**Kick-off: upper limb rehabilitation exoskeleton**

Public rehabilitation hospitals buy by tender and need a machine for adults with a weak arm after a stroke. It is a jointed arm on a wheeled stand. It bears the weight of the seated patient's arm, the patient moves it, and a computer turns the movement into exercises. We plan 200 a year at a works cost under 7,000 euro.

**The patient**
- Support an arm of 4.5 kg, shared about equally between upper arm and forearm.
- Movement: upper arm 35° up and down from level, 130° sideways swing, 120° elbow bend, 65° forearm roll each way.
- Length settings: 80 mm for the upper arm, 90 mm for the forearm.
- Left or right arm, changed over in the clinic with one hand tool at most.
- Height setting over 350 mm without lifting by hand; it moves only while a control is held.
- Report every joint angle and the hand's squeeze.

**The room**
- The clinic's chair is 700 mm wide, with 240 mm clear under the seat and 450 mm between its legs. It stands over or in front of our base.
- Pass a door 1,100 mm clear. Mass up to 100 kg.
- 230 V mains, 150 W.
- Spilt drinks must not reach the electrics.

**Safety**
- IEC 60601-1. With its wheels braked, a horizontal push of a quarter of the machine's weight, 1.5 m up, must not tip it in any pose.
- A push of 100 N at the hand, in any direction and against any end of travel, must do no damage.

**Our shop**
We machine metal and form sheet. There is no money for injection moulds, and two fitters do all the assembly.

The designer's answer:

**What has to be held up**

The patient supplies the movement, so the machine only has to cancel weight. I put 2.3 kg of the patient's arm in an upper cuff and 2.2 kg in a forearm cuff. With the upper arm level and its link set to 228 mm, the patient's arm needs 9.81 × (2.3 × 0.153 + 2.2 × 0.228) = 8.4 N m at the shoulder. The linkage adds about 11.5 N m, so the joint must hold about 20 N m.

A geared motor could give that, but it would need a brake, force sensing and a safety case at every joint, which the cost aim won't carry. A counterweight on a 200 mm lever would weigh 10 kg and swing beside the patient's head. Springs need no power, so the arm is passive. Only the height is driven.

**A linkage that keeps the elbow upright**

With a single bar, the elbow axis would tilt as the upper arm rises, and the forearm would swing downhill. I use two bars, 74 mm apart, between a hanging link and an elbow post. The post stays vertical, and everything beyond it loads the shoulder as if hung at the post. Each kilogram there costs 9.81 × 0.228 = 2.2 N m of spring, so the links are milled 6061 aluminium. The pins are 420 stainless.

The spring lies in a case on the upper bar. Its cord runs round a pulley at the upper pivot to the lower bar, with a combined lever of about 71 mm when level. One spring that fits the 26 mm bore gives about 193 N on the eighth of nine settings. A second one nested inside adds 86 N, and 279 N × 0.071 m = 19.8 N m. An M8 screw with a 6 mm key shifts the setting.

The forearm has its own spring. The link takes about 4.9 N m and the patient's forearm 2.2 × 9.81 × 0.182 = 3.9 N m. On the last mark, 184 N at 54 mm gives 9.9 N m.

Above the linkage are two vertical joints, 130 mm apart, so that the shoulder can follow the patient. With everything long and level, the swivel carries about 39 N m. Its two 6804 bearings, 65 mm between centres, then see 0.6 kN each. The joint above carries about 55 N m on two 6004 bearings 38 mm apart, or 1.4 kN each. The push at the hand, not the weight, sets both distances. A guard block under the swing arm stops the head link 30° short of folding back, which keeps the swivel off the patient's head.

The elbow turns in two 6201 bearings. The forearm rolls on a crank behind a bracket that passes under the hand. Ring-pull plungers lock the two shoulder joints, the elbow and the roll.

For length, 14 mm rods slide in the bars. Pins drop into notches 10 mm apart, and one knob frees both rods. The wrist bracket slides in acetal gibs, and a lever clamps it from below.

**Height, and the other shoulder**

The housing, the linkage and the patient's arm come to about 35 kg, or 340 N. A bought three-stage column with 400 mm of stroke and a 2,000 N rating lifts them and must also take the forward moment. Its specification names no permitted moment yet; that has to be worked out and agreed with the maker. Its lead screw locks itself, so a power cut drops nobody. The motor takes 24 V × 5 A = 120 W from a 150 W medical supply. A hold-to-run handset works it, and a latching button cuts it off.

A carriage on a 20 mm profile rail moves 500 mm sideways, in steps of 20 mm, to reach either shoulder. The joints then swing over with their stop pins pulled. The elbow carrier and forearm post turn on M8 screws that take the same 6 mm key, and the cuffs have knurled nuts.

**A base that stands up and goes through the door**

A push of W/4 at 1.5 m is balanced by W × 375 mm. The centre of mass must therefore lie 375 mm inside every edge of the support. An equal-sided triangle of castors that allows this is 3 × 375 = 1,125 mm deep, too much for the door, and a flatter one gets wider still. A rectangle needs 750 mm plus the travel of the centre of mass, which I estimate at 60 mm with the arm empty. I set the castor stems 950 mm apart. With the wheels trailing inward, 910 mm is left.

The frame is a welded T of 80 × 40 × 6 steel tube with an outrigger across each end of its crossbar. The outriggers leave 1,220 mm between them for chair and therapist. The unit is 1,020 mm long over its plugs and goes through doors sideways. A fifth castor carries the tongue under the chair. A 25 mm steel deck of about 18 kg ties the tubes together, holds the column and serves as ballast.

On the point of tipping forwards, one front castor may carry 520 N, up to 643 mm from the leg tube with its wheel trailing forwards. That is 334 N m on the outrigger's 4,700 mm³, or 71 MPa against 235.

**Made without injection moulds**

At 200 a year, links are milled, pins and spacers turned, and steel plates laser-cut. The housing and base cover are vacuum formed in ABS, which asks for draft and an open side. The one closed mould is a simple press tool for the grip's silicone sleeve. Castors, column, rail, bearings, balance springs, plungers and sensors are bought.

**Wires and spills**

Six Hall sensors sit on the joint axes, each driven by a blade in the slot of its pin or spindle. A pressure transducer reads the air shut in under the grip's silicone sleeve. The harness goes through a hose to the carriage and through the swing arm. From there it runs outside the links, with free loops at shoulder, elbow and wrist. Four plug couplings let a link be changed without rewiring.

The carriage needs a slot in the housing's top. Under all of it lies a closed tray that falls 3° to the rear and drains outside. The computer port is isolated.

**Order of work**

The fitters weld and coat the frame, then add castors, deck, column and cover. Chassis, rail, electrics and tray follow, then the carriage and the arm from the shoulder outward. Spring cartridges go in at least tension, with the links raised. Sensors are calibrated at the stops before the shells close.

**Check against the brief**

The changes named below aren't in the model that follows yet, and each of them holds up its release.

- *4.5 kg support:* missed over the full range. It holds level at 228 mm. At 40° up, the upper springs are about 5 N m short, and the forearm's support fades as it rises too. At the longest setting it balances only about 3 kg. A spring that balances everywhere would need a bigger case beside the patient. It has to come: springs and cases must be worked out anew for 4.5 kg over the asked angles and lengths, though the arm gets wider and heavier.
- *Movement:* met joint by joint, with ±40°, 150°, 135° and ±75° against ±35°, 130°, 120° and ±65°. With several joints near their ends at once, it is missed: links can meet, so the therapist has to limit the exercise. As a finger could be caught, those poses must be worked out and the stops drawn in by the 5 to 20° that each joint has to spare, with guards where that isn't enough.
- *Length settings:* met, 90 and 110 mm against 80 and 90.
- *Either arm, one tool:* met, with the 6 mm key.
- *Height:* met, 400 mm against 350, only while a button is held.
- *Angles and squeeze:* met, with six sensors and the transducer.
- *Chair:* met. The cover is 212 mm high at most, against 240, and its tongue is 212 mm wide, against 450. The chair's 700 mm fits in the 1,220 mm between the outriggers.
- *Door:* met with the arm folded, 1,020 mm over the plugs and under 1,080 mm whichever way the castors trail, against 1,100.
- *Mass:* the budget was 75 kg and the pieces add up to about 86 kg. Both are under 100; to be weighed.
- *Supply:* 230 V is met; 150 W isn't shown. I estimate 140 W at the lift's rated load, but the controller allows the motor 5.5 A, or 132 W before the supply's losses. That limit must be lowered until the measured input stays under 150 W.
- *Spills, and electrical safety to IEC 60601-1:* to be tested. The four couplings on the arm have no seals, so they need sealed types or covers first. The standard's safety factors for cords, springs and pivots are still to be worked out.
- *Tipping:* to be tested. I estimate 419 mm to the rear edge at worst, against 375. With a patient's arm in the cuffs, the front is just as close. On an uneven floor one or two of the five castors lift. Stems 870 mm apart would leave 379 mm, and a spare 4 mm is too little for that. The test must include a lifted castor.
- *100 N at the hand:* to be tested. With the swivel bearings 35 mm between centres, a push straight down at the lower stops, about 92 N m, would put 2.6 kN on each. That is above the static rating of about 2.3 kN, so the races could dent. Larger ones would need a thicker swivel. The worst push there is down and back, square to the 0.92 m from swivel to hand: 100 × 0.92, and about 25 for the weight, make 117 N m. At 65 mm that is 117 / 0.065 = 1,800 N each. The joint above is 1.1 m from the hand: 100 × 1.1, and about 41 for the weight, make 151 N m. Bearings 30 mm apart would see their whole static rating of about 5 kN. At 38 mm it is 151 / 0.038 = 4.0 kN each. At the end of the shoulder's swing, a sideways push 0.78 m out puts 100 × 0.78 / 0.027 = 2.9 kN on a 6 mm stop pin. Its bending and the pressure on its aluminium slot must be worked out before release. Pushes in other directions are to be tested.
- *Cost:* not costed; the pieces and hours have to be added up against 7,000 euro before release. The passive joints, the bought column and the lack of injection moulds serve it.

design.py (build123d, millimetres) builds the pieces and their assembly, and ends with product, the parts list, where each made piece names the folder of its shop programs. Part 1 of 5:

FILE: design.py
"""Upper limb rehabilitation exoskeleton: a spring-balanced, sensed arm on a wheeled lifting column."""

import collections
import functools
import math

from build123d import *


# ---- Pose: +x is forward for the patient, -y the patient's right
SIDE = -190
LINK_YAW, UPPER_YAW, ELBOW_BEND = -127, -22, 8
UPPER_RISE, FOREARM_RISE = -7, 7

# ---- Ranges
LIFT_DOWN, LIFT_UP, LIFT_LEAD = 150, 250, 4  # fully down, the housing stays 29 above the column's collars
SIDE_REACH, SIDE_PITCH = 250, 20
FOLLOW_YAWS = (-150, -60)  # of the head link, for the right arm: from the guard block to the end of the collar's slot
YAW_OUT, YAW_IN = -107, 43
UPPER_SWING, ELBOW_SWING, FOREARM_SWING, ROLL_SWING = 40, 135, 35, 75
UPPER_SETTING, FOREARM_SETTING, LENGTH_PITCH = (-10, 80), (-10, 100), 10  # at the shortest forearm setting the crank still rolls past the end of the forearm case

# ---- Standard parts
PITCH = {3: 0.5, 4: 0.7, 5: 0.8, 6: 1, 8: 1.25, 10: 1.5, 12: 1.75}
TAP_DRILL = {3: 2.5, 4: 3.3, 5: 4.2, 6: 5, 8: 6.8, 10: 8.5, 12: 10.2}
CLEARANCE = {3: 3.4, 4: 4.5, 5: 5.5, 6: 6.6, 8: 9}
CAP_HEAD = {3: (5.5, 2.5), 4: (7, 3), 5: (8.5, 4), 6: (10, 5), 8: (13, 6)}  # ISO 4762: head, key
NUT_FLATS = {3: 5.5, 4: 7, 8: 13, 10: 12, 12: 18}  # M10 is a panel nut
# Ball bearings: bore, inner ring, outside, width; balls and shields are drawn with the outer ring
BEARINGS = {6004: (20, 27, 42, 12), 6804: (20, 23.8, 32, 7), 6201: (12, 18.4, 32, 10), 6900: (10, 13.8, 22, 6), 608: (8, 12.5, 22, 7), 698: (8, 11.5, 19, 6)}
NEEDLE_BORE, NEEDLE_D, NEEDLE_W, RACE_W = 12, 16, 10, 10.5  # needle bearing HK1210 on an inner ring IR 8 x 12 x 10.5; the needles are drawn with the cup
NEEDLE_SEAT = NEEDLE_D - 0.03  # fit R7, for a drawn cup in aluminium
EDGE, LEAD = 1, 0.4  # chamfers on outlines, and at the mouths of fits
DEBURR = 0.3  # taken off a sawn edge
SLIP, SNUG = 0.04, 0.02  # taken off a shaft that slides, and off one that is clamped in its bore
PRESS, BOND = 0.02, 0.02  # taken off a dowel's hole; added to a bearing's seat for its retaining compound
DRAW, END_PLAY = 0.8, 0.2  # a shaft ends so far inside the stack that its nut or screw clamps; play of what must stay free
FLOAT = 0.1  # between a bearing and its lip, so that the stack on the pin alone sets the bearings apart
SQUEEZE, GLAND_W = 0.2, 1.35  # of an O-ring's cord
GROMMET_SQUEEZE = 0.6  # all round a grommet that seals or grips its leads
TICK_W, TICK_DEPTH, TICK_L = 0.6, 0.3, 4

# ---- Base
CASTER_H, WHEEL_D, WHEEL_W, WHEEL_GAP, TYRE_T, CASTER_TRAIL = 105, 75, 16, 22, 7, 20
TIP_X, LEG_X, LEG_Y = 470, -113, 630  # a castor under the tongue, and an outrigger across the end of each leg
OUTRIGGER_STEMS, OUTRIGGER_W, OUTRIGGER_WALL, OUTRIGGER_OVER = (-400, 550), 40, 3, 30  # square tube, with a castor at each end
OUTRIGGER_ENDS, LEG_END = (OUTRIGGER_STEMS[0] - OUTRIGGER_OVER, OUTRIGGER_STEMS[1] + OUTRIGGER_OVER), LEG_Y - OUTRIGGER_W / 2
STEM_BOSS_D, STEM_BOSS_HOLE, STEM_BOSS_BEVEL, STEM_THREAD, STEM_THREAD_L = 24, 24.2, 1.5, 12, 24  # takes a castor's M12 stem, and leads its moment into both walls
TUBE_PLUG_T, TUBE_PLUG_IN, TUBE_PLUG_WALL, TUBE_PLUG_SQUEEZE = 5, 14, 3, 0.2
CASTERS = [(TIP_X, 0, 24), *((x, y, -120) for y in (-LEG_Y, LEG_Y) for x in OUTRIGGER_STEMS)]  # x, y, swivel
FRAME_W, FRAME_H, FRAME_WALL, FRAME_MITRE, FRAME_END, STEM_HOLE = 80, 40, 6, 45, 17, 12.5  # a T of rectangular tube, mitred over the nut of the tongue's castor
SPINE_X, BALLAST_Z, BALLAST_T = LEG_X + FRAME_W / 2, CASTER_H + FRAME_H, 25
BALLAST_HALF = [(370, 76, 20), (100, 92, 300), (-164, 92, 20)]  # carries the column, and ties the two tubes
SPINE_BOLTS, LEG_BOLTS = (110, 320), (-70, 70)  # along each tube
BALLAST_BOLTS = [*((x, 0) for x in SPINE_BOLTS), *((LEG_X, y) for y in LEG_BOLTS)]
COVER_POSTS = [(x, y) for x in (-75, 88) for y in (-50, 50)]
SKIRT_Z, COVER_H, COVER_DRAFT, COVER_EDGE, WALL = 104, 108, 5, 12, 3
TONGUE_HALF = [(497, 82, 72), (100, 106, 600), (-180, 106, 30)]
TONGUE_CROWN = [(-200, COVER_H), (200, COVER_H, 1100), (435, 68, 220), (520, 10)]
LEG_HALF = [(-14, 80, 300), (-64, LEG_Y + 40, 46), (-167, LEG_Y + 40, 46)]  # the legs' ends
LEG_CROWN = [(-LEG_Y - 44, 43), (0, 78, 3000), (LEG_Y + 44, 43)]
COVER_END = LEG_END - 3  # the cover's legs are trimmed open, just short of the outriggers

# ---- Lifting column: depth, width, length and top of each stage
COLUMN_Z = BALLAST_Z + BALLAST_T
STAGES = [(122, 164, 322, 492), (108, 150, 330, 596), (92, 134, 340, 715)]
COLUMN_TOP = STAGES[2][3]
STAGE_WALL, STAGE_END, STAGE_R = 3, 10, 6
FOOT_BOLTS = [(x, y) for x in (-40, 40) for y in (-55, 55)]
TOP_BOLTS = [(x, y) for x in (-30, 30) for y in (-52, 52)]
MOTOR_LEAD, MOTOR_WIRES = (0, -52), [(2, 5), (-3.2, 2.5)]  # place and size of each lead in its grommet

# ---- Housing, from the column's top
SEAM_X, SEAM_GAP, FRONT_X, REAR_X, SHELL_DRAFT = -10, 1.2, 62, -56, 3
HOUSING_H, BAND_Z, BAND_HALF, BAND_EDGE, NECK_Z = 415, 380, 388, 8, -15
FRONT_EDGE, REAR_EDGE = 28, 12
FLANK = [(379, 470, 40), (379, 258, 110), (352, 172, 70), (280, 108, 200), (82, 20, 20), (82, -70, 40)]
SLOT_HALF, SLOT_W, SLOT_R = 342, 52, 10
SHELL_SCREW_X, TOP_SCREW_Z, LOW_SCREW_ALONG = 17, 398, 34
FACE_SCREWS, FACE_WASHER = [(-270, 300), (270, 300)], (16, 4.3, 1)
BACK_SCREWS = [(-195, 140), (195, 140)]
SWITCH_X, SWITCH_Z, SWITCH_D = -28, 288, 16
CORD_X, CORD_ALONG, GROMMET_D = -30, 31, 12
DATA_X, DATA_ALONG = -28, 38
INLET_AT, INLET_W, INLET_H, INLET_SCREW = (150, 140), 28, 32, 20  # IEC 60320 C14 with fuse drawer
STOP_AT, STOP_D = (310, 280), 22
MAST_FOOT_T, MAST_W, MAST_WALL, MAST_L = 10, 60, 5, 320
BEAM_H, BEAM_WALL, BEAM_L = 40, 5, 700
BEAM_TOP = MAST_FOOT_T + MAST_L + BEAM_H
RAIL_L, RAIL_W, RAIL_H, RAIL_PITCH, RAIL_SEAT = 570, 20, 17.5, 60, 9  # size 20 profile rail
RAIL_BOLTS = [RAIL_PITCH * (k - 4.5) for k in range(10)]
BLOCK_W, BLOCK_L, BLOCK_H, BLOCK_THREAD = 44, 77.5, 30, 6
BLOCK_BOLTS = [(x, y) for x in (-16, 16) for y in (-18, 18)]
BUFFER_D = 16
BUFFER_Y = SIDE_REACH + BLOCK_L / 2 + BUFFER_D / 2
SIDE_LOCK = (-19, -65)
PANEL_X, PANEL_T = MAST_W / 2, 2
PANEL_HALF = [(380, 407, 3), (380, 390, 3), (371, 390), (371, 260, 20), (346, 178, 20), (275, 116, 20), (50, 20, 10)]
PANEL_BOLTS = [(-320, BEAM_TOP - BEAM_H / 2), (320, BEAM_TOP - BEAM_H / 2), (0, 60), (0, 280)]
SHELL_BLOCK_L, SHELL_BLOCK_W, SHELL_BLOCK_H, SHELL_BLOCK_BOLTS = 68, 10, 30, (-15, -24)
SUPPLY_AT, SUPPLY_SIZE = (170, 250), (159, 97, 30)
SUPPLY_BOLTS = [(-39, 0), (39, 0)]
BOARD_AT, BOARD_L, BOARD_W, BOARD_T, STANDOFF_H = (-170, 235), 130, 90, 1.6, 10
BOARD_HOLES = [(x, y) for x in (-60, 0, 60) for y in (-40, 40)]
BOARD_PLUGS = dict(supply=(56, -22), stop=(56, 0), motor=(56, 22), handset=(14, 37), data=(-56, 7), harness=(-30, -37))
TRAY_Z, TRAY_L, TRAY_W, TRAY_H, TRAY_T, TRAY_FALL, TRAY_GAP = 305, 728, 81, 15, 2, 3, 2  # longer than the slot and the beam; its floor falls to the rear by its draft
TRAY_RIVETS, TRAY_RIVET_D = [(y, TRAY_Z + 10) for y in range(-325, 326, 130)], 4
TRAY_WAY, TRAY_WIRES = (-24, -75), [(-2.5, 6), (4, 2.5)]
TRAY_DRAIN, DRAIN_X, DRAIN_ALONG, DRAIN_D, DRAIN_BORE, DRAIN_L = (-26, 283), -30, 50, 16, 8, 24
EARTH_AT, MAST_EARTH_Z, CARRIAGE_EARTH_X, CARRIAGE_EARTH_SINK = (90, 130), 100, -18, 8
HOSE_D, HOSE_X, HOSE_Z = 18, -42, 320
HOSE_THREAD, HOSE_THREAD_L, HOSE_FITTING_L, HOSE_FITTING_Z = 20, 10, 22, 15  # conduit fitting M20 x 1.5
PEG_AT, PEG_L, PEG_FLANGE, PEG_WASHER_T = (-278, 154), 36, 30, 1.5
HANDSET_ROWS = [(7, 36, 13, 2), (14, 44, 16, 1.5), (30, 46, 16, -1), (60, 46, 16, -3.5), (90, 42, 16, -5), (118, 36, 16, -6), (142, 32, 16, -7)]  # down from its eye: width, thickness, set back
HANDSET_FOOT, HANDSET_FOOT_D, HANDSET_FOOT_W, HANDSET_KEYS = (146, -7), 26, 38, (48, 78)  # the keys face the housing
COIL_WIRE, COIL_R, COIL_PITCH = 3.5, 10.5, 5.5
COIL_WAY = [(-31, -338, 112), (-37, -336, 26), (-44, -332, -75), (-50, -328, -116), (-64, -324, -132), (-77, -321, -112), (-82, -319, -70), (-86, -318, -6), (-74, -318, 106)]

# ---- Carriage and swing arm
CARRIAGE_H, CARRIAGE_T, PEDESTAL_L, TABLE_X, TABLE_L, TABLE_W, FOOT_T = 30, 9, 60, -10, 84, 92, 8
TABLE_BOLTS = [(TABLE_X + x, y) for x in (-32, 32) for y in (-37, 37)]
ARM_BOLTS = [(TABLE_X + x, y) for x in (-20, 20) for y in (-18, 18)]
ARM_W, ARM_TOP, ARM_UNDER, ARM_KNEE, ARM_REACH, ARM_SLOPE, ARM_EDGE = 56, 172, 118, 173, 317, 31, 2
ARM_HEEL, ARM_TOE = -42, 21
CHANNEL = [(0, 41), (ARM_KNEE, 145), (226, 145)]
CHANNEL_W, CHANNEL_DEPTH, ARM_COVER_T, WAY_D, HARNESS_WAY = 28, 44, 1.5, 12, 16  # the harness's plug, 14 x 5, passes its way
ARM_COVER_BOLTS = [(-22, 26), (190, 164), (190, 126), (247, 145)]
ARM_OUTLET = (220, 145)
FOOT_WIRES = [(2.5, 6), (-4, 3)]
GUARD_X, GUARD_D, GUARD_H, GUARD_STUD_L = 262, 32, 17, 120  # the knob, locked on its stud by the nut, draws the hub up and clamps the guard block; it is drawn clamped
GUARD_REAR, GUARD_STEP, GUARD_FRONT, GUARD_W, GUARD_TONGUE_W = -46, -22, 24, 54, 16  # from the stud
GUARD_DROP, GUARD_WEB, GUARD_GAP = 36, 8, 0.5  # the block's wedge hangs in the head link's way, and keeps the swivel off the patient's head
GUARD_DOWEL_X, GUARD_DOWEL_D, GUARD_DOWEL_L, GUARD_DOWEL_IN = -34, 6, 24, 9
KNOB_D, KNOB_H = 47, 28
BUMPER_Z = 140

# ---- Head link and swivel
LINK_L, LINK_T, LINK_W, LINK_ROOT_D, LINK_HEAD_D = 130, 25, 40, 57, 72
COLLAR_H, COLLAR_D, EAR_T, EAR_R, EAR_D, JOINT_GAP = 18, 59, 8, 41, 20, 1
SPINDLE_FLANGE, SPINDLE_FLANGE_T, SPINDLE_SINK, SPINDLE_BOLT_R = 36, 4, 9, 14.75
SHANK_D, SHANK_L, BEARING_SPAN, SWIVEL_SPAN, SPINDLE_THREAD_L = 23, 37, 50, 72, 13  # the spans are over both bearings, in the arm's nose and in the swivel
SPINDLE_WASHER_T, ELBOW_WASHER_T = 5, 3  # thick, as each spans a bearing's bore
NOSE_LIP, NOSE_BOLT_R, FOLLOW_STOP_R, SWING_STOP_R, SWING_LOCK_ANGLE = 2, 24, 24.5, 27, 102
COLLAR_BOLT_ANGLES, FOLLOW_OVERRUN = (0, 144, 168, 192, 216), 1  # the slot's inner end backs the guard block up
EAR_ANGLE, SWING_ENDS, SWING_LOCKED = -90 - LINK_YAW, (YAW_OUT - LINK_YAW, YAW_IN - LINK_YAW), UPPER_YAW - LINK_YAW  # measured from the head link
STOP_PIN_D, STOP_SLOT_DEPTH, STOP_BODY_L, STOP_COLLAR_H = 6, 5.5, LINK_T, 3
LINK_CAP_RING, LINK_CAP_RING_Z, LINK_CAP_IN = (34.5, 1), -1.7, 3.2  # O-ring: bore, cord
RING_LEAD, RING_LEAD_ANGLE = 0.9, 20  # the mouth that an O-ring passes, ISO 3601-2
CAP_H, LID_T, CAP_FOOT = 36, 3, NOSE_LIP + BEARING_SPAN - (ARM_TOP - ARM_UNDER)
SWIVEL_GAP, DISC_D, DISC_T, SLEEVE_D, DROP_TOP, DROP_UNDER, DROP_L, DROP_W = 2, 70, 8, 41, -97, -145, 46, 54
SWIVEL_LIP = SHANK_L - (LINK_T - SPINDLE_SINK) - SWIVEL_GAP
PLUG_BOLT_R, PLUG_FLANGE_T, PLUG_TOP = 19.75, 3, -SWIVEL_LIP - SWIVEL_SPAN - DROP_UNDER
PLUNGER_PIN, PLUNGER_HOLE, PLUNGER_STROKE = 5, 5.5, 6
SIDE_TIP, SWING_TIP = (8.5, CARRIAGE_T), (7.5, 15)  # a plunger's slim nose, and the length of the thread behind it
LOCK_BUSH_D, LOCK_BUSH_BORE, LOCK_BUSH_L = 8, 5.1, 8
SENSOR_D, SENSOR_L, SENSOR_BUSH, SENSOR_GAP, BLADE_W, BLADE_DEPTH = 22, 13, 6, 0.3, 2, 2  # M10 x 0.75 bush
SENSOR_WEB, SENSOR_HOLE, SENSOR_NUT_T, SENSOR_PEG_D, SENSOR_PEG_R, LEAD_HOLE = 3, 10.1, 2, 2, 8.5, 7  # a lead's three-pole plug passes its hole
SEAT_D, SEAT_BOLT, SEAT_RECESS, POD_D, POD_L, POD_HOLE = 35, 14, 20, 38, 28, 8
SEAT_RING, SEAT_RING_Z = (33, 1), 3.5
HOOD_L, HOOD_W, HOOD_T, HOOD_SHORT, HOOD_TIES = 64, 32, 15, 26, (-11, 11)  # two mated D-sub 9 hoods, drawn as one
SADDLE_L, SADDLE_W, SADDLE_H, SADDLE_FLOOR, TIE_W, TIE_T = 10, 14, 4.5, 2.4, 2.5, 1

# ---- Drop link and upper arm
CHEEK_T, CHEEK_NECK, CHEEK_R, CHEEK_SLANT = 6, -161, 23, 19
CHEEK_BOLTS = [(x, z) for x in (-14.5, 14.5) for z in (-107, -137)]
PIVOT_X, PIVOT_Z, BAR_GAP, UPPER_L = 29, -210, 74, 228
TIE_AT = (3, -248)
PIN_D, PIN_HEAD_T, SPACER_D, PIVOT_WASHER_T = 8, 1.2, 10.5, 2
CHEEK_EYE, CHEEK_BOSS_D, CHEEK_BOSS_T = 19, 28, 2  # the bosses, which take the bearings from inside
CROSS_PIN_L, HUB_STOP_D, HUB_BUFFER_D, HUB_BUFFER_L = 60, 8, 20, 20
KEEPER_D, KEEPER_GAP, KEEPER_ANGLES = 4, 0.7, (150, 215)  # two pins keep a slack cord in the pulley's groove
HUB_L, HUB_W, HUB_H, HUB_SLOT, HUB_SLOT_END = 44, 48, 32, 9, 33
HUB_SPAN = DROP_W - 2 * (CHEEK_BOSS_T + FLOAT)
SHOULDER_GRIP = HUB_SPAN + 2 * BEARINGS[608][3]
FLANGE_T, FLANGE_BOLTS = 4, [(y, z) for y in (-20, 20) for z in (-12, 12)]  # a driver reaches them past the clamp block
TUBE_D, TUBE_FLATS, CLAMP_FROM, CLAMP_TO, CLAMP_TOP = 25, 23, 153, 185, 20
CLAMP_BOLTS = [(175, -8.5), (175, 8.5)]
ROD_D, ROD_L, TONGUE_W, KEY_X, ROD_HOLE_X = 14, 171, 11, 158, -18
LOCK_X, LOCK_Z, LOCK_TRAVEL, LOCK_STANDOFF, LOCK_LINK_W, LOCK_LINK_T, LOCK_WAIST, LOCK_WAIST_L = 171, -9.5, 9, 10, 21, 5, 4.4, 11
LOCK_JOURNAL, LOCK_JOURNAL_L, LOCK_SPRING_IN, LOCK_HEAD_D, LOCK_HEAD_IN, NOTCH_D = 6.5, LOCK_LINK_T + 0.3, 6, 10, 3.5, 8.2
# The two lock pins bear the forearm's moment, 170 N each. The length is set before the patient is strapped in: one hand presses the knob, the other guides the elbow post.
PULLEY_D, PULLEY_PITCH, PULLEY_W, ROPE_D, GROOVE_W = 38, 34, 8, 2.5, 3
ANCHOR_X, ANCHOR_T, ANCHOR_EYE, CUFF_PLATE_T, UPPER_CUFF_AT = 124, 4, 5, 6, (153, 104)
PLATE_STUD_X, CUFF_DOWEL_R, CUFF_DOWEL_HOLE = 159, 11, 4.1
LEFT_CUFF_X = UPPER_CUFF_AT[0] - 2 * CUFF_DOWEL_R  # further back, where it leaves a finger's room at the lock knob with the bars level or raised
CASE_TILT, CASE_START, CASE_OFFSET, CASE_L, CASE_W, CASE_UNDER, CASE_BORE = 22, 145, 18.5, 213, 30, 17, 26
CASE_BOLTS = (31, 44)
CASE_SEAT, STAND_SEAT = 13.5, 37.5  # where the screws' heads bear
UPPER_SCALE, UPPER_MARKS, UPPER_POINTER, UPPER_SPRING_END = (104, 192), 9, 128, -30
UPPER_RATED = 181  # the eighth mark carries an arm of 4.5 kg; from the seventh on, the cord is taut from stop to stop
# Two nested springs pull together. The first mark lets the empty linkage down, and the third balances it.
UPPER_SPRING = dict(wire=2.8, outer=22.7, active_coils=44, free_length=128, initial_tension=67)
INNER_SPRING = dict(wire=1.9, outer=16.5, active_coils=54, free_length=110, initial_tension=31)  # wound to the left
GUIDE_BORE, GUIDE_L, SHEATH_D, SHEATH_WALL, SHEATH_L = 24, 95, 23.8, 0.4, 90  # a smooth sheath on the rope plug slides in the case's mouth, and covers the coils at all angles
PLUG_NOSE_D, PLUG_NOSE_L, PLUG_SPIGOT_L = 18, 3, 3
LOCK_SPRING = dict(wire=0.7, outer=10, active_coils=5, free_length=28)
NUT_D, NUT_L, SPRING_NECK, SPRING_HEAD, POINTER_D = CASE_BORE - 0.2, 10, (10.5, 4), (16.8, 5), CAP_HEAD[3][0]
INNER_NECK, INNER_HEAD = (9.8, 3), (12.5, 3)
SINGLE_HOOK, TWIN_HOOKS, INNER_IN = [(SPRING_NECK, SPRING_HEAD)], [(SPRING_NECK, SPRING_HEAD), (INNER_NECK, INNER_HEAD)], SPRING_NECK[1] + SPRING_HEAD[1]
SPRING_END_TURNS, SHEAR_MODULUS = 1, 81500
CASE_CAP_T, CASE_CAP_IN, THRUST_T = 4, 8, 1.5
ADJUSTER_HEAD, ADJUSTER_KEY, ADJUSTER_JOURNAL = (14, 8), (6, 5), 10  # across, and high or deep
UPPER_ADJUSTER_L, FOREARM_ADJUSTER_L, ADJUSTER_SHOULDER = 120, 72, -THRUST_T - CASE_CAP_T - CASE_CAP_IN - END_PLAY

# ---- Elbow
POST_L, ELBOW_POST_L, POST_W, FORK_GAP, POST_DOWN, POST_FOOT = 22, 24, 28, 12, 96, 25
POST_DOWEL_R, DOWEL_D, DOWEL_IN = 9.5, 4, 6
POST_SCREW_SEAT = 9  # the head lies sunk in the foot
CUFF_NUT_D, CUFF_NUT_H = 24, 6  # its knurl is left off
POST_THREAD_L, CUFF_STUD_L, CLAMP_STUD_L, CUFF_STUD_IN, LEVER_THREAD_L = 21, 22, 40, 8.5, 14
FORK_W, SHIM_D, SHIM_T = 34, 20, 0.5  # the forearm post's width
FORK_TONGUE_W = FORK_W - 2 * RACE_W
FORK_SLOT = FORK_TONGUE_W + 2 * SHIM_T + END_PLAY
ELBOW_AXIS = (31, 74)
FOREARM_Y, CARRIER_L, CARRIER_SKEW = ELBOW_AXIS[1], math.hypot(*ELBOW_AXIS), math.degrees(math.atan2(*ELBOW_AXIS))
CARRIER_T, ELBOW_D, ELBOW_SPAN, ELBOW_LIP, ELBOW_THREAD_L, ELBOW_SHANK, ELBOW_BOLT_R, ELBOW_LOCK_R = 10, 48, 30, 2, 8, 13, 19.5, 42
ELBOW_Z = CARRIER_T + JOINT_GAP
ELBOW_SEAT = ELBOW_Z + ELBOW_LIP
ELBOW_TOP, ELBOW_CAP_T = ELBOW_SEAT + ELBOW_SPAN, ELBOW_THREAD_L - PIN_HEAD_T
SENSOR_Z = PIN_HEAD_T + SENSOR_GAP
SEAT_T = SENSOR_Z + SENSOR_BUSH
FORK_PIN_D, FORK_PIN_L, FORK_HOLE_Z = 4, 32, 20
FORK_WINDOW, FORK_BUFFER_T, FORK_BUFFER_BOLT = 26, 4, 43  # the forearm's shoulders land flat on the buffer: 6 MPa with 100 N on the grip
ROPE_POST = 85
UPPER_ROPE_RATE, FOREARM_ROPE_RATE = 1.17, 0.9  # mm of rope a degree: the mean of a rate that changes with the angle

# ---- Forearm, wrist and cuffs
FOREARM_L, FOREARM_TOP, FOREARM_UNDER, FOREARM_NOSE, BELLY_END, TONGUE_R, SHOULDER_TOP = 253, 27, -17, -12, 212, 11, 22
FOREARM_AXIS, FOREARM_BORE_END, SHEAVE_X, SHEAVE_D, SHEAVE_PITCH = 9, 80, 67, 26, 22
SHEAVE_PIN_L, SHEAVE_PIN_RECESS = 24, 8.5
SHEAVE_SLOT = FOREARM_TOP - FOREARM_AXIS + (SHEAVE_D - SHEAVE_PITCH) / 2 + KEEPER_GAP  # its floor keeps a slack cord in the groove
FOREARM_SCALE, FOREARM_MARKS, FOREARM_POINTER, FOREARM_SPRING_END = (193, 233), 5, 210, 122
# On its last mark the forearm spring carries the link and the patient's forearm, level and at full length.
FOREARM_SPRING = dict(wire=2.9, outer=25.5, active_coils=22, free_length=69, initial_tension=61)
FOREARM_HOLES = [(130, 21), (146, 21)]
CUFF_X, CUFF_TILT, CUFF_BLOCK_T, CUFF_BLOCK_NECK = 182, 8, 8, 44
CUFF_POST_W = 16
GIB_L, GIB_W, GIB_LIP, GIB_OVER, GIB_UNDER, GIB_PLAY, GIB_BOLTS = 90, 10, 5, 2, 4, 0.3, (-36, 0, 36)
SLIDE_Z, GIB_Y = FOREARM_UNDER - CUFF_BLOCK_T - GIB_OVER, 23.2
WRIST_X, WRIST_Z, BRACKET_W, BRACKET_T, BRACKET_DROP, BRACKET_STEP, BRACKET_TAIL, WRIST_SPAN = 391, 30, 36, 9, 82, -123, -321, 19
WRIST_HEAD_T, GIB_H = WRIST_SPAN + END_PLAY, GIB_OVER + BRACKET_T + GIB_PLAY + GIB_UNDER
WRIST_HOLE = (9, -12)
KEY_WAY_D, KEY_WAYS = 14, (-79, -112.5)  # through the bracket to the grip's screws
CRANK_W, CRANK_T, CRANK_GAP, CRANK_DROP, CRANK_KINK, ROLL_STOP_R, ROLL_LOCK_R = 36, 9, 2, 68, -66, 14.5, 50
GRIP_TILT, GRIP_BACK, GRIP_BOLT, GRIP_COLLAR_D, GRIP_COLLAR_H, GRIP_D, GRIP_L, GRIP_WALL = 8, 27, 16.5, 46, 22, 38, 135, 3
TRANSDUCER_ROOM, GRIP_LAND, GRIP_BORE, GRIP_BORE_L = 18, GRIP_D - 2 * GRIP_WALL, 17, 98
# Inside the shell: width, height, radius. Then the height of the shell's edge, the pad's length, the post's length and height, and the side of the strap's free end.
Cuff = collections.namedtuple("Cuff", "width height radius side pad post_l post_h tail")
UPPER_CUFF, FOREARM_CUFF = Cuff(120, 102, 44, 56, 58, 32, 22, -1), Cuff(88, 102, 34, 46, 86, 48, 34, 1)
CUFF_L, CUFF_T, CUFF_BOLTS, RIVET_D, RIVET_DOWN = 48, 2, (-9, 9), 3, 6
STRAP_L, STRAP_T, STRAP_SHORT, STRAP_PILE, STRAP_HOLE, BUCKLE_W, BUCKLE_WIRE = 50, 2, 2, 0.5, 9, 14, 4
CUFF_BAND_L, CUFF_BAND_T, PAD_T = 42, 1, 6  # the springy band carries the shell on up to the buckle, and holds the opened cuff upright
BAND_WRAP, PAD_WRAP, LOOP_WRAP = 62, 75, 20  # how far band and pad reach up round the upper bends, and the strap's sewn end down
RIVET_GRIP = CUFF_T + CUFF_BAND_T + STRAP_T

# ---- Directions and alignments
UP, DOWN, FORE, AFT, INBOARD, OUTBOARD = (0, 0, 1), (0, 0, -1), (1, 0, 0), (-1, 0, 0), (0, 1, 0), (0, -1, 0)
ABOVE, BELOW = (Align.CENTER, Align.CENTER, Align.MIN), (Align.CENTER, Align.CENTER, Align.MAX)
FLIP = Rot(180, 0, 0)


def sin(degrees):
    return math.sin(math.radians(degrees))


def cos(degrees):
    return math.cos(math.radians(degrees))


def tan(degrees):
    return math.tan(math.radians(degrees))


def polar(radius, angle):
    return radius * cos(angle), radius * sin(angle)


def at(x, y, z, out=UP, along=None):
    """A place on a face, its z pointing out of the material."""
    return Location(Plane((x, y, z), x_dir=along, z_dir=out))


def lift(height):
    return Pos(0, 0, height)


def ring_of(count, radius, z, out=UP, start=0):
    return [at(*polar(radius, start + 360 * k / count), z, out) for k in range(count)]


def both_sides(x, half, z):
    return [at(x, -half, z, OUTBOARD, UP), at(x, half, z, INBOARD, UP)]


def on_flank(facet, along, hand=-1):
    """A place on the housing's seam, so far down one facet of its flank."""
    a, b = (Vector(SEAM_X, hand * p[0], p[1]) for p in FLANK[facet:facet + 2])
    down = (b - a).normalized()
    return at(*(a + down * along), (0, -hand * down.Z, hand * down.Y), FORE)


def on_shell(seam, x):
    """From a place on the seam, along the drafted wall to x."""
    return seam * Pos(x - SEAM_X, 0, -abs(x - SEAM_X) * tan(SHELL_DRAFT)) * Rot(0, math.copysign(SHELL_DRAFT, x - SEAM_X), 0)


def on_post(cuff):
    return lift(cuff.post_h) * Rot(0, -CUFF_TILT, 0)


# ---- Frames of the links
HOUSING = lift(COLUMN_TOP)
PANEL = at(PANEL_X, 0, 0, FORE, INBOARD)
CARRIAGE = HOUSING * Pos(0, SIDE, BEAM_TOP + BLOCK_H)
ARM = CARRIAGE * lift(CARRIAGE_H + FOOT_T)
NOSE = ARM * Pos(ARM_REACH, 0, ARM_UNDER)
HEAD = ARM * Pos(ARM_REACH, 0, ARM_TOP)
LINK = NOSE * lift(-COLLAR_H - JOINT_GAP - LINK_T) * Rot(0, 0, LINK_YAW)
DROP = LINK * Pos(LINK_L, 0, -SWIVEL_GAP) * Rot(0, 0, UPPER_YAW - LINK_YAW)
BARS = UPPER, LOWER = [DROP * Pos(PIVOT_X, 0, PIVOT_Z - k * BAR_GAP) * Rot(0, -UPPER_RISE, 0) for k in (0, 1)]
CASE_ON_BAR = Rot(0, -CASE_TILT, 0) * Pos(CASE_START, 0, CASE_OFFSET)
CASE = UPPER * CASE_ON_BAR
LOCK = UPPER * Pos(LOCK_X, 0, LOCK_Z) * Rot(0, UPPER_RISE, 0) * at(0, -HUB_H / 2 - LOCK_STANDOFF, -BAR_GAP / 2, OUTBOARD, UP)
POST = LOWER * Pos(UPPER_L, 0, 0) * Rot(0, UPPER_RISE, 0)
CARRIER = POST * Pos(*ELBOW_AXIS, -POST_DOWN - POST_FOOT) * Rot(0, 0, -CARRIER_SKEW)
ELBOW = CARRIER * Rot(0, 0, CARRIER_SKEW + ELBOW_BEND)
FORK = ELBOW * Pos(0, -FOREARM_Y, POST_DOWN + POST_FOOT)
FOREARM = FORK * Rot(0, -FOREARM_RISE, 0)
FOREARM_BORE = FOREARM * lift(FOREARM_AXIS)
WRIST = FOREARM * Pos(WRIST_X, FOREARM_Y, WRIST_Z)
GRIP_ON_CRANK = Pos(CRANK_KINK, 0, CRANK_T - CRANK_DROP) * Rot(0, GRIP_TILT, 0) * Pos(-GRIP_BACK, 0, 0)
GRIP = WRIST * GRIP_ON_CRANK
CUFF_POSTS = [LOWER * Pos(*UPPER_CUFF_AT, -HUB_H / 2) * Rot(0, 0, 180), FOREARM * Pos(CUFF_X, FOREARM_Y, FOREARM_UNDER)]
CUFFS = [place * on_post(cuff) for place, cuff in zip(CUFF_POSTS, (UPPER_CUFF, FOREARM_CUFF))]

# ---- Change-over to the left arm, by hand and with the springs' 6 mm key
# The head link, the drop link and the elbow swing over with their stop plungers pulled. With their screws slackened, the elbow carrier turns onto its other dowel holes
# and the forearm post turns round; both stay on their screws. The cuff plate is turned over and the cuff block round, and each cuff goes back on its dowels, facing as before.

# ---- Places that two pieces share
STEM_BOSS_SEATS = [at(x, 0, z, out) for z, out in ((FRAME_H, UP), (0, DOWN)) for x in OUTRIGGER_STEMS]
SHELL_SEATS = [*(at(SEAM_X, hand * BAND_HALF, TOP_SCREW_Z, (0, hand, 0), FORE) for hand in (-1, 1)), *(on_flank(1, LOW_SCREW_ALONG, hand) for hand in (-1, 1))]
SWITCH_SEAT = on_shell(on_flank(0, FLANK[0][1] - SWITCH_Z), SWITCH_X)
CORD_SEAT = on_shell(on_flank(2, CORD_ALONG), CORD_X)
DATA_SEAT = on_shell(on_flank(3, DATA_ALONG), DATA_X)
INLET_SEAT, STOP_SEAT, PEG_SEAT = (at(REAR_X, *spot, AFT, INBOARD) for spot in (INLET_AT, STOP_AT, PEG_AT))
MAST_EARTH, HOSE_CLIP = at(0, MAST_W / 2, MAST_EARTH_Z, INBOARD), at(-MAST_W / 2, 0, HOSE_Z, AFT, INBOARD)
TRAY = Pos(PANEL_X, 0, TRAY_Z) * Rot(0, -TRAY_FALL, 0) * Pos(-TRAY_W / 2, 0)
DRAIN_SEAT = on_shell(on_flank(2, DRAIN_ALONG, 1), DRAIN_X)
CARRIAGE_EARTH = at(CARRIAGE_EARTH_X, 0, CARRIAGE_H - CARRIAGE_EARTH_SINK)
HOSE_FITTING = at(0, PEDESTAL_L / 2, HOSE_FITTING_Z, INBOARD, UP)
GUARD_DOWEL = at(GUARD_X + GUARD_DOWEL_X, 0, ARM_UNDER, DOWN)
SWING_LOCK = Pos(LINK_L, 0, LINK_T) * Pos(*polar(SWING_STOP_R, SWING_LOCK_ANGLE))
LINK_EARS = [polar(EAR_R, hand * EAR_ANGLE) for hand in (1, -1)]
FOLLOW_STOP = at(-FOLLOW_STOP_R, 0, LINK_T, DOWN)
SWING_STOP = at(*polar(SWING_STOP_R, SWING_LOCK_ANGLE), 0, DOWN)  # its slots are in the head link, so the lock's pin finds nothing in the barrel but its bush
FOLLOW_BUSHES = [at(*ear, LINK_T) for ear in LINK_EARS]  # here and below: for the right arm, then the left
SWING_BUSHES = [at(*polar(SWING_STOP_R, SWING_LOCK_ANGLE - hand * SWING_LOCKED), 0) for hand in (1, -1)]
ELBOW_BUSHES = [at(*polar(ELBOW_LOCK_R, hand * CARRIER_SKEW - 90), CARRIER_T) for hand in (1, -1)]
ELBOW_BUFFER = at(0, -(POST_L + BUFFER_D) / 2 / sin(CARRIER_SKEW), CARRIER_T)
ELBOW_STOP = at(0, (POST_L + STOP_PIN_D) / 2 / sin(CARRIER_SKEW + ELBOW_SWING), CARRIER_T, DOWN)
COLLAR_BOLTS = [at(*polar(NOSE_BOLT_R, angle), 0, DOWN) for angle in COLLAR_BOLT_ANGLES]
UPPER_STOP = (PIVOT_X + (BAR_GAP * cos(UPPER_SWING) - HUB_H - HUB_BUFFER_D) / 2 / sin(UPPER_SWING), PIVOT_Z - BAR_GAP / 2)
KEEPERS = [(PIVOT_X + x, PIVOT_Z + z) for x, z in (polar((PULLEY_D + KEEPER_D) / 2 + KEEPER_GAP, angle) for angle in KEEPER_ANGLES)]
ROPE_PIN = at(0, -FORK_W / 2, ROPE_POST, OUTBOARD)
FORK_BUFFER = at(POST_L / 2, 0, 0, FORE, UP)
FORK_BUFFER_BOLTS = [Pos(x, 0) for x in (-FORK_BUFFER_BOLT, FORK_BUFFER_BOLT)]
POST_DOWELS = ring_of(2, POST_DOWEL_R, -POST_DOWN, DOWN, 90)
PLATE_SEAT, BLOCK_SEAT = at(PLATE_STUD_X, 0, -HUB_H / 2, DOWN, INBOARD), at(CUFF_X, 0, FOREARM_UNDER, DOWN, FORE)
CUFF_DOWELS = [Pos(x, 0) for x in (-CUFF_DOWEL_R, CUFF_DOWEL_R)]
GIBS = [Pos(CUFF_X, FOREARM_Y, FOREARM_UNDER - CUFF_BLOCK_T) * Rot(0, 0, turn) * Pos(0, GIB_Y) for turn in (0, 180)]
SENSOR_PEG = Pos(0, SENSOR_PEG_R)
HEAD_SENSOR, PLUG_SENSOR = (place * lift(SPINDLE_THREAD_L + SENSOR_GAP + SENSOR_BUSH) for place in (lift(CAP_FOOT), lift(PLUG_TOP) * FLIP))  # the faces that the sensors sit on
CAP_LEAD = at(0, ARM_W / 2, CAP_H - 10, INBOARD)  # the sensor lead's way
POINTERS_ON_NUT = [at(way * NUT_D / 2, 0, NUT_L / 2, (way, 0, 0)) for way in (1, -1)]
HOOD_ON_DROP = at(-DROP_L / 2, 0, -130, AFT, DOWN)
HOOD_ON_POST = at(0, -POST_W / 2, 49, OUTBOARD, UP)
HOOD_ON_FORK = at(POST_L / 2, 0, -74, FORE, INBOARD)  # crosswise: its leads leave beside the forearm, not under it
HOOD_ON_WRIST = at(KEY_WAYS[0], 0, -BRACKET_DROP, DOWN, FORE)
POD_ON_POST, POD_ON_FORK = at(0, -POST_W / 2, 0, OUTBOARD, UP), at(0, FORK_W / 2, 0, INBOARD, UP)
POD_ON_ELBOW = at(0, 0, ELBOW_TOP + ELBOW_CAP_T, UP, FORE)
POD_ON_WRIST = at(WRIST_HEAD_T, 0, 0, FORE, INBOARD)
GRIP_PORT = at(0, GRIP_LAND / 2, TRANSDUCER_ROOM + 23, INBOARD)  # from the air chamber to the transducer
GRIP_LEAD = Rot(0, 0, 45) * at(GRIP_COLLAR_D / 2, 0, 6, FORE)  # the lead's way


# ---- Features
def outline(corners, plane=Plane.XY, inset=0):
    """A sketch through corners (u, v) or (u, v, radius)."""
    points = [corner[:2] for corner in corners]
    if sum(a[0] * b[1] - a[1] * b[0] for a, b in zip(points, points[1:] + points[:1])) < 0:
        points.reverse()
    with BuildSketch(plane) as sketch:
        Polygon(*points, align=None)
        for u, v, *radius in corners:
            if radius:
                fillet(sketch.vertices().sort_by_distance((u, v, 0))[0], radius[0])
        if inset:
            offset(amount=-inset)
    return sketch.sketch


def mirrored(half, across=1):
    """Corners with their mirror image; across is the coordinate that changes sign."""
    other = [tuple(-v if k == across else v for k, v in enumerate(corner)) for corner in reversed(half) if corner[across]]
    return half + other


def spun(*corners):
    """Revolves corners (diameter, z) or (diameter, z, radius) about Z."""
    revolve(outline([(d / 2, *rest) for d, *rest in corners], Plane.XZ), Axis.Z)


def drill(places, d, depth, lead=0):
    with Locations(*places):
        Cylinder(d / 2, depth, align=BELOW, mode=Mode.SUBTRACT)
        if lead:
            Cone(d / 2, d / 2 + lead, lead, align=BELOW, mode=Mode.SUBTRACT)


def tap(places, size, depth):
    """Blind threads, drilled two pitches deeper."""
    drill(places, size, depth)
    drill(places, TAP_DRILL[size], depth + 2 * PITCH[size])


def countersink(places, size, depth):
    drill(places, CLEARANCE[size], depth, lead=(2.24 * size - CLEARANCE[size]) / 2)  # ISO 10642


def counterbore(places, size, seat, depth):
    drill(places, CLEARANCE[size], depth)
    drill(places, CAP_HEAD[size][0] + 1, seat)


def slot(place, start, end, width, depth):
    """A round-ended slot along the x of a place."""
    with BuildSketch(Plane(place)) as sketch:
        with Locations(((start + end) / 2, 0)):
            SlotCenterToCenter(end - start, width)
    extrude(sketch.sketch, -depth, mode=Mode.SUBTRACT)


def pocket(place, length, width, radius, depth):
    with BuildSketch(Plane(place)) as sketch:
        RectangleRounded(length, width, radius)
    extrude(sketch.sketch, -depth, mode=Mode.SUBTRACT)


def stop_slot(place, radius, start, end, pin, depth):
    """An arc slot whose ends stop a pin at the two angles."""
    play = math.degrees(0.25 / radius)
    with BuildSketch(Plane(place)) as sketch:
        SlotArc(Edge.make_three_point_arc(*(polar(radius, a) for a in (start + play, (start + end) / 2, end - play))), pin + 0.5)
    extrude(sketch.sketch, depth, dir=-Plane(place).z_dir, mode=Mode.SUBTRACT)


@functools.cache
def tick():
    with BuildPart() as part:
        extrude(outline([(-TICK_W / 2, 0), (0, -TICK_DEPTH), (TICK_W / 2, 0)], Plane.XZ), TICK_L / 2, both=True)
        with Locations((0, -TICK_L / 2), (0, TICK_L / 2)):
            Cone(0, TICK_W / 2, TICK_DEPTH, align=BELOW)
    return part.part


def ticks(places):
    """Engraved 90 degree lines along the y of each place."""
    line = tick()
    with Locations(*places):
        add(line, mode=Mode.SUBTRACT)


def spring_scale(ends, marks, z):
    """The pointers' slot through a spring case, with ticks on both sides."""
    slot(at(0, -CASE_W / 2, z, OUTBOARD, FORE), ends[0] + 0.1, ends[1] - 0.1, POINTER_D + 0.2, CASE_W)
    ticks([place for side in (1, -1) for place in scale_marks(ends, marks, z, side)])


def scale_marks(ends, marks, z, side):
    return [at(ends[0] + k * (ends[1] - ends[0]) / (marks - 1), side * CASE_W / 2, z + 7, (0, side, 0), FORE) for k in range(marks)]


def rod_marks():
    return [at(CLAMP_TO - UPPER_L + 1 - setting, -ROD_D / 2 + 0.5, 0, OUTBOARD, FORE) for setting in range(UPPER_SETTING[0], UPPER_SETTING[1] + 1, LENGTH_PITCH)]


def bracket_marks():
    return [at(CUFF_X + GIB_L / 2 - WRIST_X + 1 - setting, -10, SLIDE_Z - WRIST_Z, UP, FORE) for setting in range(FOREARM_SETTING[0], FOREARM_SETTING[1] + 1, LENGTH_PITCH)]


def seat_bolts(pod):
    return [pod * Pos(x, 0) for x in (-SEAT_BOLT, SEAT_BOLT)]


def hood_bolts(hood):
    return [hood * Pos(x, 0) for x in HOOD_TIES]


def seat_of(number):
    """The bore for a bearing that is bonded in it."""
    return BEARINGS[number][2] + BOND


def rivet_holes(cuff):
    return both_sides(0, cuff.width / 2 + CUFF_T, cuff.side - RIVET_DOWN)

def blade_slot(z):
    """The cross slot in a shaft's upper end that drives a sensor."""
    with Locations((0, 0, z)):
        Box(20, BLADE_W, BLADE_DEPTH, align=BELOW, mode=Mode.SUBTRACT)


def rims(part, axis, *which):
    """The outer edges of the first (0) and last (-1) face along an axis."""
    faces = part.faces().filter_by(axis).sort_by(axis)
    return [edge for k in which for edge in faces[k].outer_wire().edges()]


@functools.cache
def ring(outer, bore, length):
    with BuildPart() as part:
        spun((bore, 0), (outer, 0), (outer, length), (bore, length))
    return part.part


def ring_groove(bore, cord, z):
    """The groove in a spigot for the O-ring that grips a bore."""
    groove = ring(bore + 1, bore - 2 * (1 - SQUEEZE) * cord, GLAND_W * cord)
    with Locations(lift(z - GLAND_W * cord / 2)):
        add(groove, mode=Mode.SUBTRACT)


def pillar(d, length, size):
    """A round pillar, tapped at both ends."""
    with BuildPart() as part:
        Cylinder(d / 2, length, align=ABOVE)
        chamfer(rims(part, Axis.Z, 0, -1), LEAD)
        tap([at(0, 0, 0, DOWN), at(0, 0, length)], size, 2.5 * size)
    return part.part


# ---- Base
def frame_tube(width, wall, start, end, mitre=0):
    """A tube along x, cut square at its start."""
    with BuildSketch(Plane.YZ.offset(start)) as section, Locations((0, FRAME_H / 2)):
        RectangleRounded(width, FRAME_H, 1.5 * wall)
        RectangleRounded(width - 2 * wall, FRAME_H - 2 * wall, 0.5 * wall, mode=Mode.SUBTRACT)
    extrude(section.sketch, end - start)
    if mitre:
        extrude(outline([(end, 0), (end, FRAME_H), (end - FRAME_H * tan(mitre), FRAME_H)], Plane.XZ), width, both=True, mode=Mode.SUBTRACT)


def make_base_spine():
    with BuildPart() as part:
        frame_tube(FRAME_W, FRAME_WALL, SPINE_X, TIP_X + FRAME_END, FRAME_MITRE)
        drill([at(TIP_X, 0, 0, DOWN)], STEM_HOLE, FRAME_WALL)
        drill([at(x, 0, FRAME_H) for x in SPINE_BOLTS], 8, FRAME_WALL)
    return part.part


def make_leg_tube():
    with BuildPart() as part:
        frame_tube(FRAME_W, FRAME_WALL, -LEG_END, LEG_END)
        chamfer(rims(part, Axis.X, 0, -1), DEBURR)
        drill([at(x, 0, FRAME_H) for x in LEG_BOLTS], 8, FRAME_WALL)  # the ballast's threads, which also vent the tube for welding
    return part.part


def make_outrigger():
    with BuildPart() as part:
        frame_tube(OUTRIGGER_W, OUTRIGGER_WALL, *OUTRIGGER_ENDS)
        chamfer(rims(part, Axis.X, 0, -1), DEBURR)
        drill(STEM_BOSS_SEATS, STEM_BOSS_HOLE, OUTRIGGER_WALL, lead=LEAD)
    return part.part


def stem_boss_blank():
    with BuildPart() as part:
        Cylinder(STEM_BOSS_D / 2, FRAME_H, align=ABOVE)
        chamfer(rims(part, Axis.Z, 0, -1), STEM_BOSS_BEVEL)  # lead-in, and the groove for its welds
    return part.part


def make_stem_boss():
    with BuildPart() as part:
        add(stem_boss_blank())
        tap([at(0, 0, 0, DOWN)], STEM_THREAD, STEM_THREAD_L)
        drill([at(0, 0, 0, DOWN)], STEM_THREAD, EDGE, lead=EDGE)
    return part.part


def make_ballast():
    with BuildPart() as part:
        extrude(outline(mirrored(BALLAST_HALF)), BALLAST_T)
        drill([at(*spot, BALLAST_T) for spot in FOOT_BOLTS + BALLAST_BOLTS], CLEARANCE[8], BALLAST_T)
        tap([at(*spot, BALLAST_T) for spot in COVER_POSTS], 8, 14)
    return part.part


def make_cover_post():
    d, stud, height = 16, 11, SKIRT_Z + COVER_H - WALL - COLUMN_Z
    with BuildPart() as part:
        spun((0, -stud), (6.4, -stud), (8, 0.8 - stud), (8, -2), (6.2, -2), (6.2, 0), (d, 0), (d, height), (0, height))  # M8 stud
        tap([at(0, 0, height)], 4, 10)
    return part.part


def hump(plan, crown, plane, inset, margin=0):
    """A drafted hump under a curved crown, its top edge rounded."""
    with BuildPart() as part:
        extrude(outline(plan, inset=inset - margin), COVER_H + 10, taper=COVER_DRAFT)
        extrude(outline([*crown, (crown[-1][0], -20), (crown[0][0], -20)], plane, inset), 600, both=True, mode=Mode.INTERSECT)
        top = [edge for face in part.faces() if face.normal_at().Z > 0.5 for edge in face.edges()]
        fillet([edge for edge in top if sum(edge.is_same(other) for other in top) == 1], COVER_EDGE - inset)
    return part.part


@functools.cache
def base_skin(inset):
    with BuildPart() as part:
        add(hump(mirrored(TONGUE_HALF), TONGUE_CROWN, Plane.XZ, inset))
        add(hump(mirrored(LEG_HALF), LEG_CROWN, Plane.YZ, inset))
    return part.part


def make_base_cover():
    with BuildPart() as part:
        add(base_skin(0))
        add(base_skin(WALL), mode=Mode.SUBTRACT)
        for hand in (-1, 1):
            split(bisect_by=Plane((0, hand * COVER_END, 0), z_dir=(0, -hand, 0)))
        pocket(lift(COVER_H), STAGES[0][0] + 3, STAGES[0][1] + 3, STAGE_R + 1, WALL)
        drill([at(*spot, COVER_H) for spot in COVER_POSTS], CLEARANCE[4], WALL)
    return part.part


# ---- Housing
def make_mast_foot():
    with BuildPart() as part:
        with BuildSketch():
            RectangleRounded(*STAGES[2][:2], STAGE_R)
            with Locations(*TOP_BOLTS):
                Circle(5, mode=Mode.SUBTRACT)
            with Locations(MOTOR_LEAD, (0, 0)):  # the motor's lead, and the mast's vent
                Circle(WAY_D / 2, mode=Mode.SUBTRACT)
        extrude(amount=MAST_FOOT_T)
    return part.part


def make_mast():
    with BuildPart() as part:
        with BuildSketch():
            RectangleRounded(MAST_W, MAST_W, 2 * MAST_WALL)
            RectangleRounded(MAST_W - 2 * MAST_WALL, MAST_W - 2 * MAST_WALL, MAST_WALL, mode=Mode.SUBTRACT)
        extrude(amount=MAST_L)
        drill([at(PANEL_X, y, z - MAST_FOOT_T, FORE) for y, z in PANEL_BOLTS[2:]], 5, MAST_WALL)
        drill([lift(-MAST_FOOT_T) * place for place in (MAST_EARTH, HOSE_CLIP)], 4, MAST_WALL)
    return part.part


def make_cross_beam():
    with BuildPart() as part:
        with BuildSketch(Plane.XZ):
            RectangleRounded(MAST_W, BEAM_H, 1.5 * BEAM_WALL)
            RectangleRounded(MAST_W - 2 * BEAM_WALL, BEAM_H - 2 * BEAM_WALL, 0.5 * BEAM_WALL, mode=Mode.SUBTRACT)
        extrude(amount=BEAM_L / 2, both=True)
        drill([at(0, y, BEAM_H / 2) for y in RAIL_BOLTS], 5, BEAM_WALL)
        drill([at(0, y, BEAM_H / 2) for y in (-BUFFER_Y, BUFFER_Y)], 6, BEAM_WALL)
        drill([at(SIDE_LOCK[0], SIDE_LOCK[1] + y, BEAM_H / 2) for y in range(-SIDE_REACH, SIDE_REACH + 1, SIDE_PITCH)], PLUNGER_HOLE, BEAM_WALL)
        drill([at(PANEL_X, y, 0, FORE) for y, _ in PANEL_BOLTS[:2]], 5, BEAM_WALL)
    return part.part


def shell_block_bolts():
    """Where the shell blocks meet the panel, as (y, z)."""
    return [tuple((seat * lift(z)).position)[1:] for seat in SHELL_SEATS for z in SHELL_BLOCK_BOLTS]


def tray_skin(inset):
    with BuildPart() as part:
        with BuildSketch(Plane.XY.offset(inset)):
            RectangleRounded(TRAY_W - 2 * inset, TRAY_L - 2 * inset, 10 - inset)
        extrude(amount=TRAY_H - inset, taper=-TRAY_FALL)
        fillet(rims(part, Axis.Z, 0), 2 * TRAY_T - inset)
    return part.part


def round_mast(gap):
    """On the tray's floor, the outline that lies so far round the mast and is open to the front."""
    with BuildSketch() as sketch, Locations((TRAY_W / 2, 0)):
        RectangleRounded(2 * (MAST_W + gap), MAST_W + 2 * gap, 2 * MAST_WALL + gap)
    return sketch.sketch


def make_drip_gutter():
    """A closed tray over all the electrics: it catches what is spilt into the housing's slot, and drains it to the outside."""
    with BuildPart() as part:
        add(tray_skin(0))
        add(tray_skin(TRAY_T), mode=Mode.SUBTRACT)
        extrude(round_mast(TRAY_GAP), TRAY_H, mode=Mode.SUBTRACT)
        drill([at(*TRAY_WAY, TRAY_T)], HARNESS_WAY, TRAY_T)
        drill([at(*TRAY_DRAIN, TRAY_T)], DRAIN_D + 0.2, TRAY_T)
        drill([place * lift(1) for place in tray_rivets()], TRAY_RIVET_D + 0.1, TRAY_T + 2)
    return part.part


def tray_rivets():
    return [TRAY.inverse() * at(PANEL_X, *spot, FORE) for spot in TRAY_RIVETS]


def make_panel():
    with BuildPart() as part:
        extrude(outline(mirrored(PANEL_HALF, 0)), PANEL_T)
        drill([at(*spot, PANEL_T) for spot in PANEL_BOLTS], CLEARANCE[5], PANEL_T)
        drill([at(*spot, PANEL_T) for spot in [*shell_block_bolts(), *FACE_SCREWS, *BACK_SCREWS, EARTH_AT]], CLEARANCE[4], PANEL_T)
        drill([at(*spot, PANEL_T) for spot in TRAY_RIVETS], TRAY_RIVET_D + 0.1, PANEL_T)
        drill([Pos(*SUPPLY_AT, PANEL_T) * Pos(*spot) for spot in SUPPLY_BOLTS], CLEARANCE[3], PANEL_T)
        drill([Pos(*BOARD_AT, PANEL_T) * Pos(*spot) for spot in BOARD_HOLES], 4.2, PANEL_T)  # M3 self-clinching standoffs
    return part.part


def make_shell_block():
    front, rear = PANEL_X - SEAM_X, PANEL_X - SEAM_X - SHELL_BLOCK_L
    roof = [(x, -WALL - abs(x) * tan(SHELL_DRAFT)) for x in (front, 0, rear)]
    with BuildPart() as part:
        extrude(outline([*roof, (rear, -SHELL_BLOCK_H), (front, -SHELL_BLOCK_H)], Plane.XZ), SHELL_BLOCK_W / 2, both=True)
        tap([at(front, 0, z, FORE) for z in SHELL_BLOCK_BOLTS], 4, 10)
        tap([on_shell(Pos(), SEAM_X + x) * lift(0.1 - WALL) for x in (-SHELL_SCREW_X, SHELL_SCREW_X)], 4, 11)
    return part.part


def make_shell_post():
    return pillar(12, FRONT_X - WALL - PANEL_X - PANEL_T, 4)


def make_rear_post():
    return pillar(12, PANEL_X - REAR_X - WALL, 4)


def dished(corners, side, edge, inset):
    """A drafted dish from the seam to the front (1) or rear (-1) face."""
    depth = (FRONT_X - SEAM_X if side > 0 else SEAM_X - REAR_X) - inset
    with BuildPart() as part:
        extrude(outline(corners, Plane((SEAM_X, 0, 0), (0, side, 0), (side, 0, 0)), inset), depth, taper=SHELL_DRAFT)
        fillet(rims(part, Axis.X, -(side > 0)), edge - inset)
    return part.part


@functools.cache
def housing_skin(side, inset):
    band = mirrored([(BAND_HALF, BAND_Z, BAND_EDGE + 4), (BAND_HALF, HOUSING_H, BAND_EDGE + 4)], 0)
    with BuildPart() as part:
        add(dished(mirrored(FLANK, 0), side, FRONT_EDGE if side > 0 else REAR_EDGE, inset))
        split(bisect_by=Plane.XY.offset((BAND_Z + HOUSING_H) / 2), keep=Keep.BOTTOM)
        add(dished(band, side, BAND_EDGE, inset))
    return part.part


def half_shell(side):
    with BuildPart() as part:
        add(housing_skin(side, 0))
        add(housing_skin(side, WALL), mode=Mode.SUBTRACT)
        split(bisect_by=Plane.XY.offset(NECK_Z))
        split(bisect_by=Plane((SEAM_X + side * SEAM_GAP / 2, 0, 0), z_dir=(side, 0, 0)))
        pocket(lift(HOUSING_H), SLOT_W, 2 * SLOT_HALF, SLOT_R, 3 * WALL)
        drill([on_shell(seat, SEAM_X + side * SHELL_SCREW_X) * lift(1) for seat in SHELL_SEATS], CLEARANCE[4], WALL + 2)
    return part.part


def make_front_shell():
    with BuildPart() as part:
        add(half_shell(1))
        drill([at(FRONT_X, *spot, FORE) for spot in FACE_SCREWS], CLEARANCE[4], WALL)
    return part.part


def make_rear_shell():
    with BuildPart() as part:
        add(half_shell(-1))
        drill([SWITCH_SEAT * lift(1), DATA_SEAT * lift(1)], SWITCH_D + 0.2, WALL + 2)
        drill([CORD_SEAT * lift(1)], GROMMET_D, WALL + 2)
        drill([DRAIN_SEAT * lift(1)], DRAIN_D + 0.2, WALL + 2)
        drill([STOP_SEAT], STOP_D + 0.3, WALL)
        drill([PEG_SEAT, *(at(REAR_X, *spot, AFT) for spot in BACK_SCREWS)], CLEARANCE[4], WALL)
        pocket(INLET_SEAT, INLET_W, INLET_H, 4.5, WALL)
        drill([INLET_SEAT * Pos(x, 0) for x in (-INLET_SCREW, INLET_SCREW)], CLEARANCE[3], WALL)
    return part.part


def make_handset_peg():
    d, neck, neck_l, head = 12, 8, 6, 3
    with BuildPart() as part:
        spun((0, 0), (PEG_FLANGE, 0), (PEG_FLANGE, head), (d, head), (d, PEG_L - head - neck_l), (neck, PEG_L - head - neck_l), (neck, PEG_L - head),
             (d, PEG_L - head), (d, PEG_L - EDGE), (d - 2 * EDGE, PEG_L), (0, PEG_L))
        tap([at(0, 0, 0, DOWN)], 4, 10)
    return part.part


def make_main_board():
    with BuildPart() as part:
        Box(BOARD_L, BOARD_W, BOARD_T, align=ABOVE)
        drill([at(*spot, BOARD_T) for spot in BOARD_HOLES], 3.2, BOARD_T)
    return part.part


# ---- Carriage and swing arm
def make_carriage():
    rear, front, half = TABLE_X - TABLE_L / 2, TABLE_X + TABLE_L / 2, TABLE_W / 2
    x, y = SIDE_LOCK
    ear = [(x - 10, -half, 7), (x - 10, y - 10, 9), (x + 10, y - 10, 9), (x + 10, -half, 7)]
    with BuildPart() as part:
        extrude(outline([(rear, -half, 5), *ear, (front, -half, 5), (front, half, 5), (rear, half, 5)], Plane.XY.offset(CARRIAGE_H)), -CARRIAGE_T)
        Box(BLOCK_W, PEDESTAL_L, CARRIAGE_H - CARRIAGE_T, align=ABOVE)
        counterbore([at(*spot, CARRIAGE_H) for spot in BLOCK_BOLTS], 5, 10, CARRIAGE_H)
        drill([at(*spot, CARRIAGE_H) for spot in TABLE_BOLTS], 6, CARRIAGE_T)
        drill([at(x, y, CARRIAGE_H)], 10, CARRIAGE_T)  # M10 x 1 plunger
        pocket(at(0, 5, CARRIAGE_H), HOSE_THREAD + 2, PEDESTAL_L - 2 * HOSE_THREAD_L - 10, 5.5, 26)  # harness way
        slot(lift(CARRIAGE_H), CARRIAGE_EARTH_X, 0, WAY_D, CARRIAGE_EARTH_SINK)
        tap([CARRIAGE_EARTH], 4, 9)
        pocket(at(0, half, CARRIAGE_H), HOSE_THREAD + 13, TABLE_W - PEDESTAL_L, 5.5, CARRIAGE_T)  # room for the hose's fitting
        drill([HOSE_FITTING], HOSE_THREAD, HOSE_THREAD_L + 6)
    return part.part
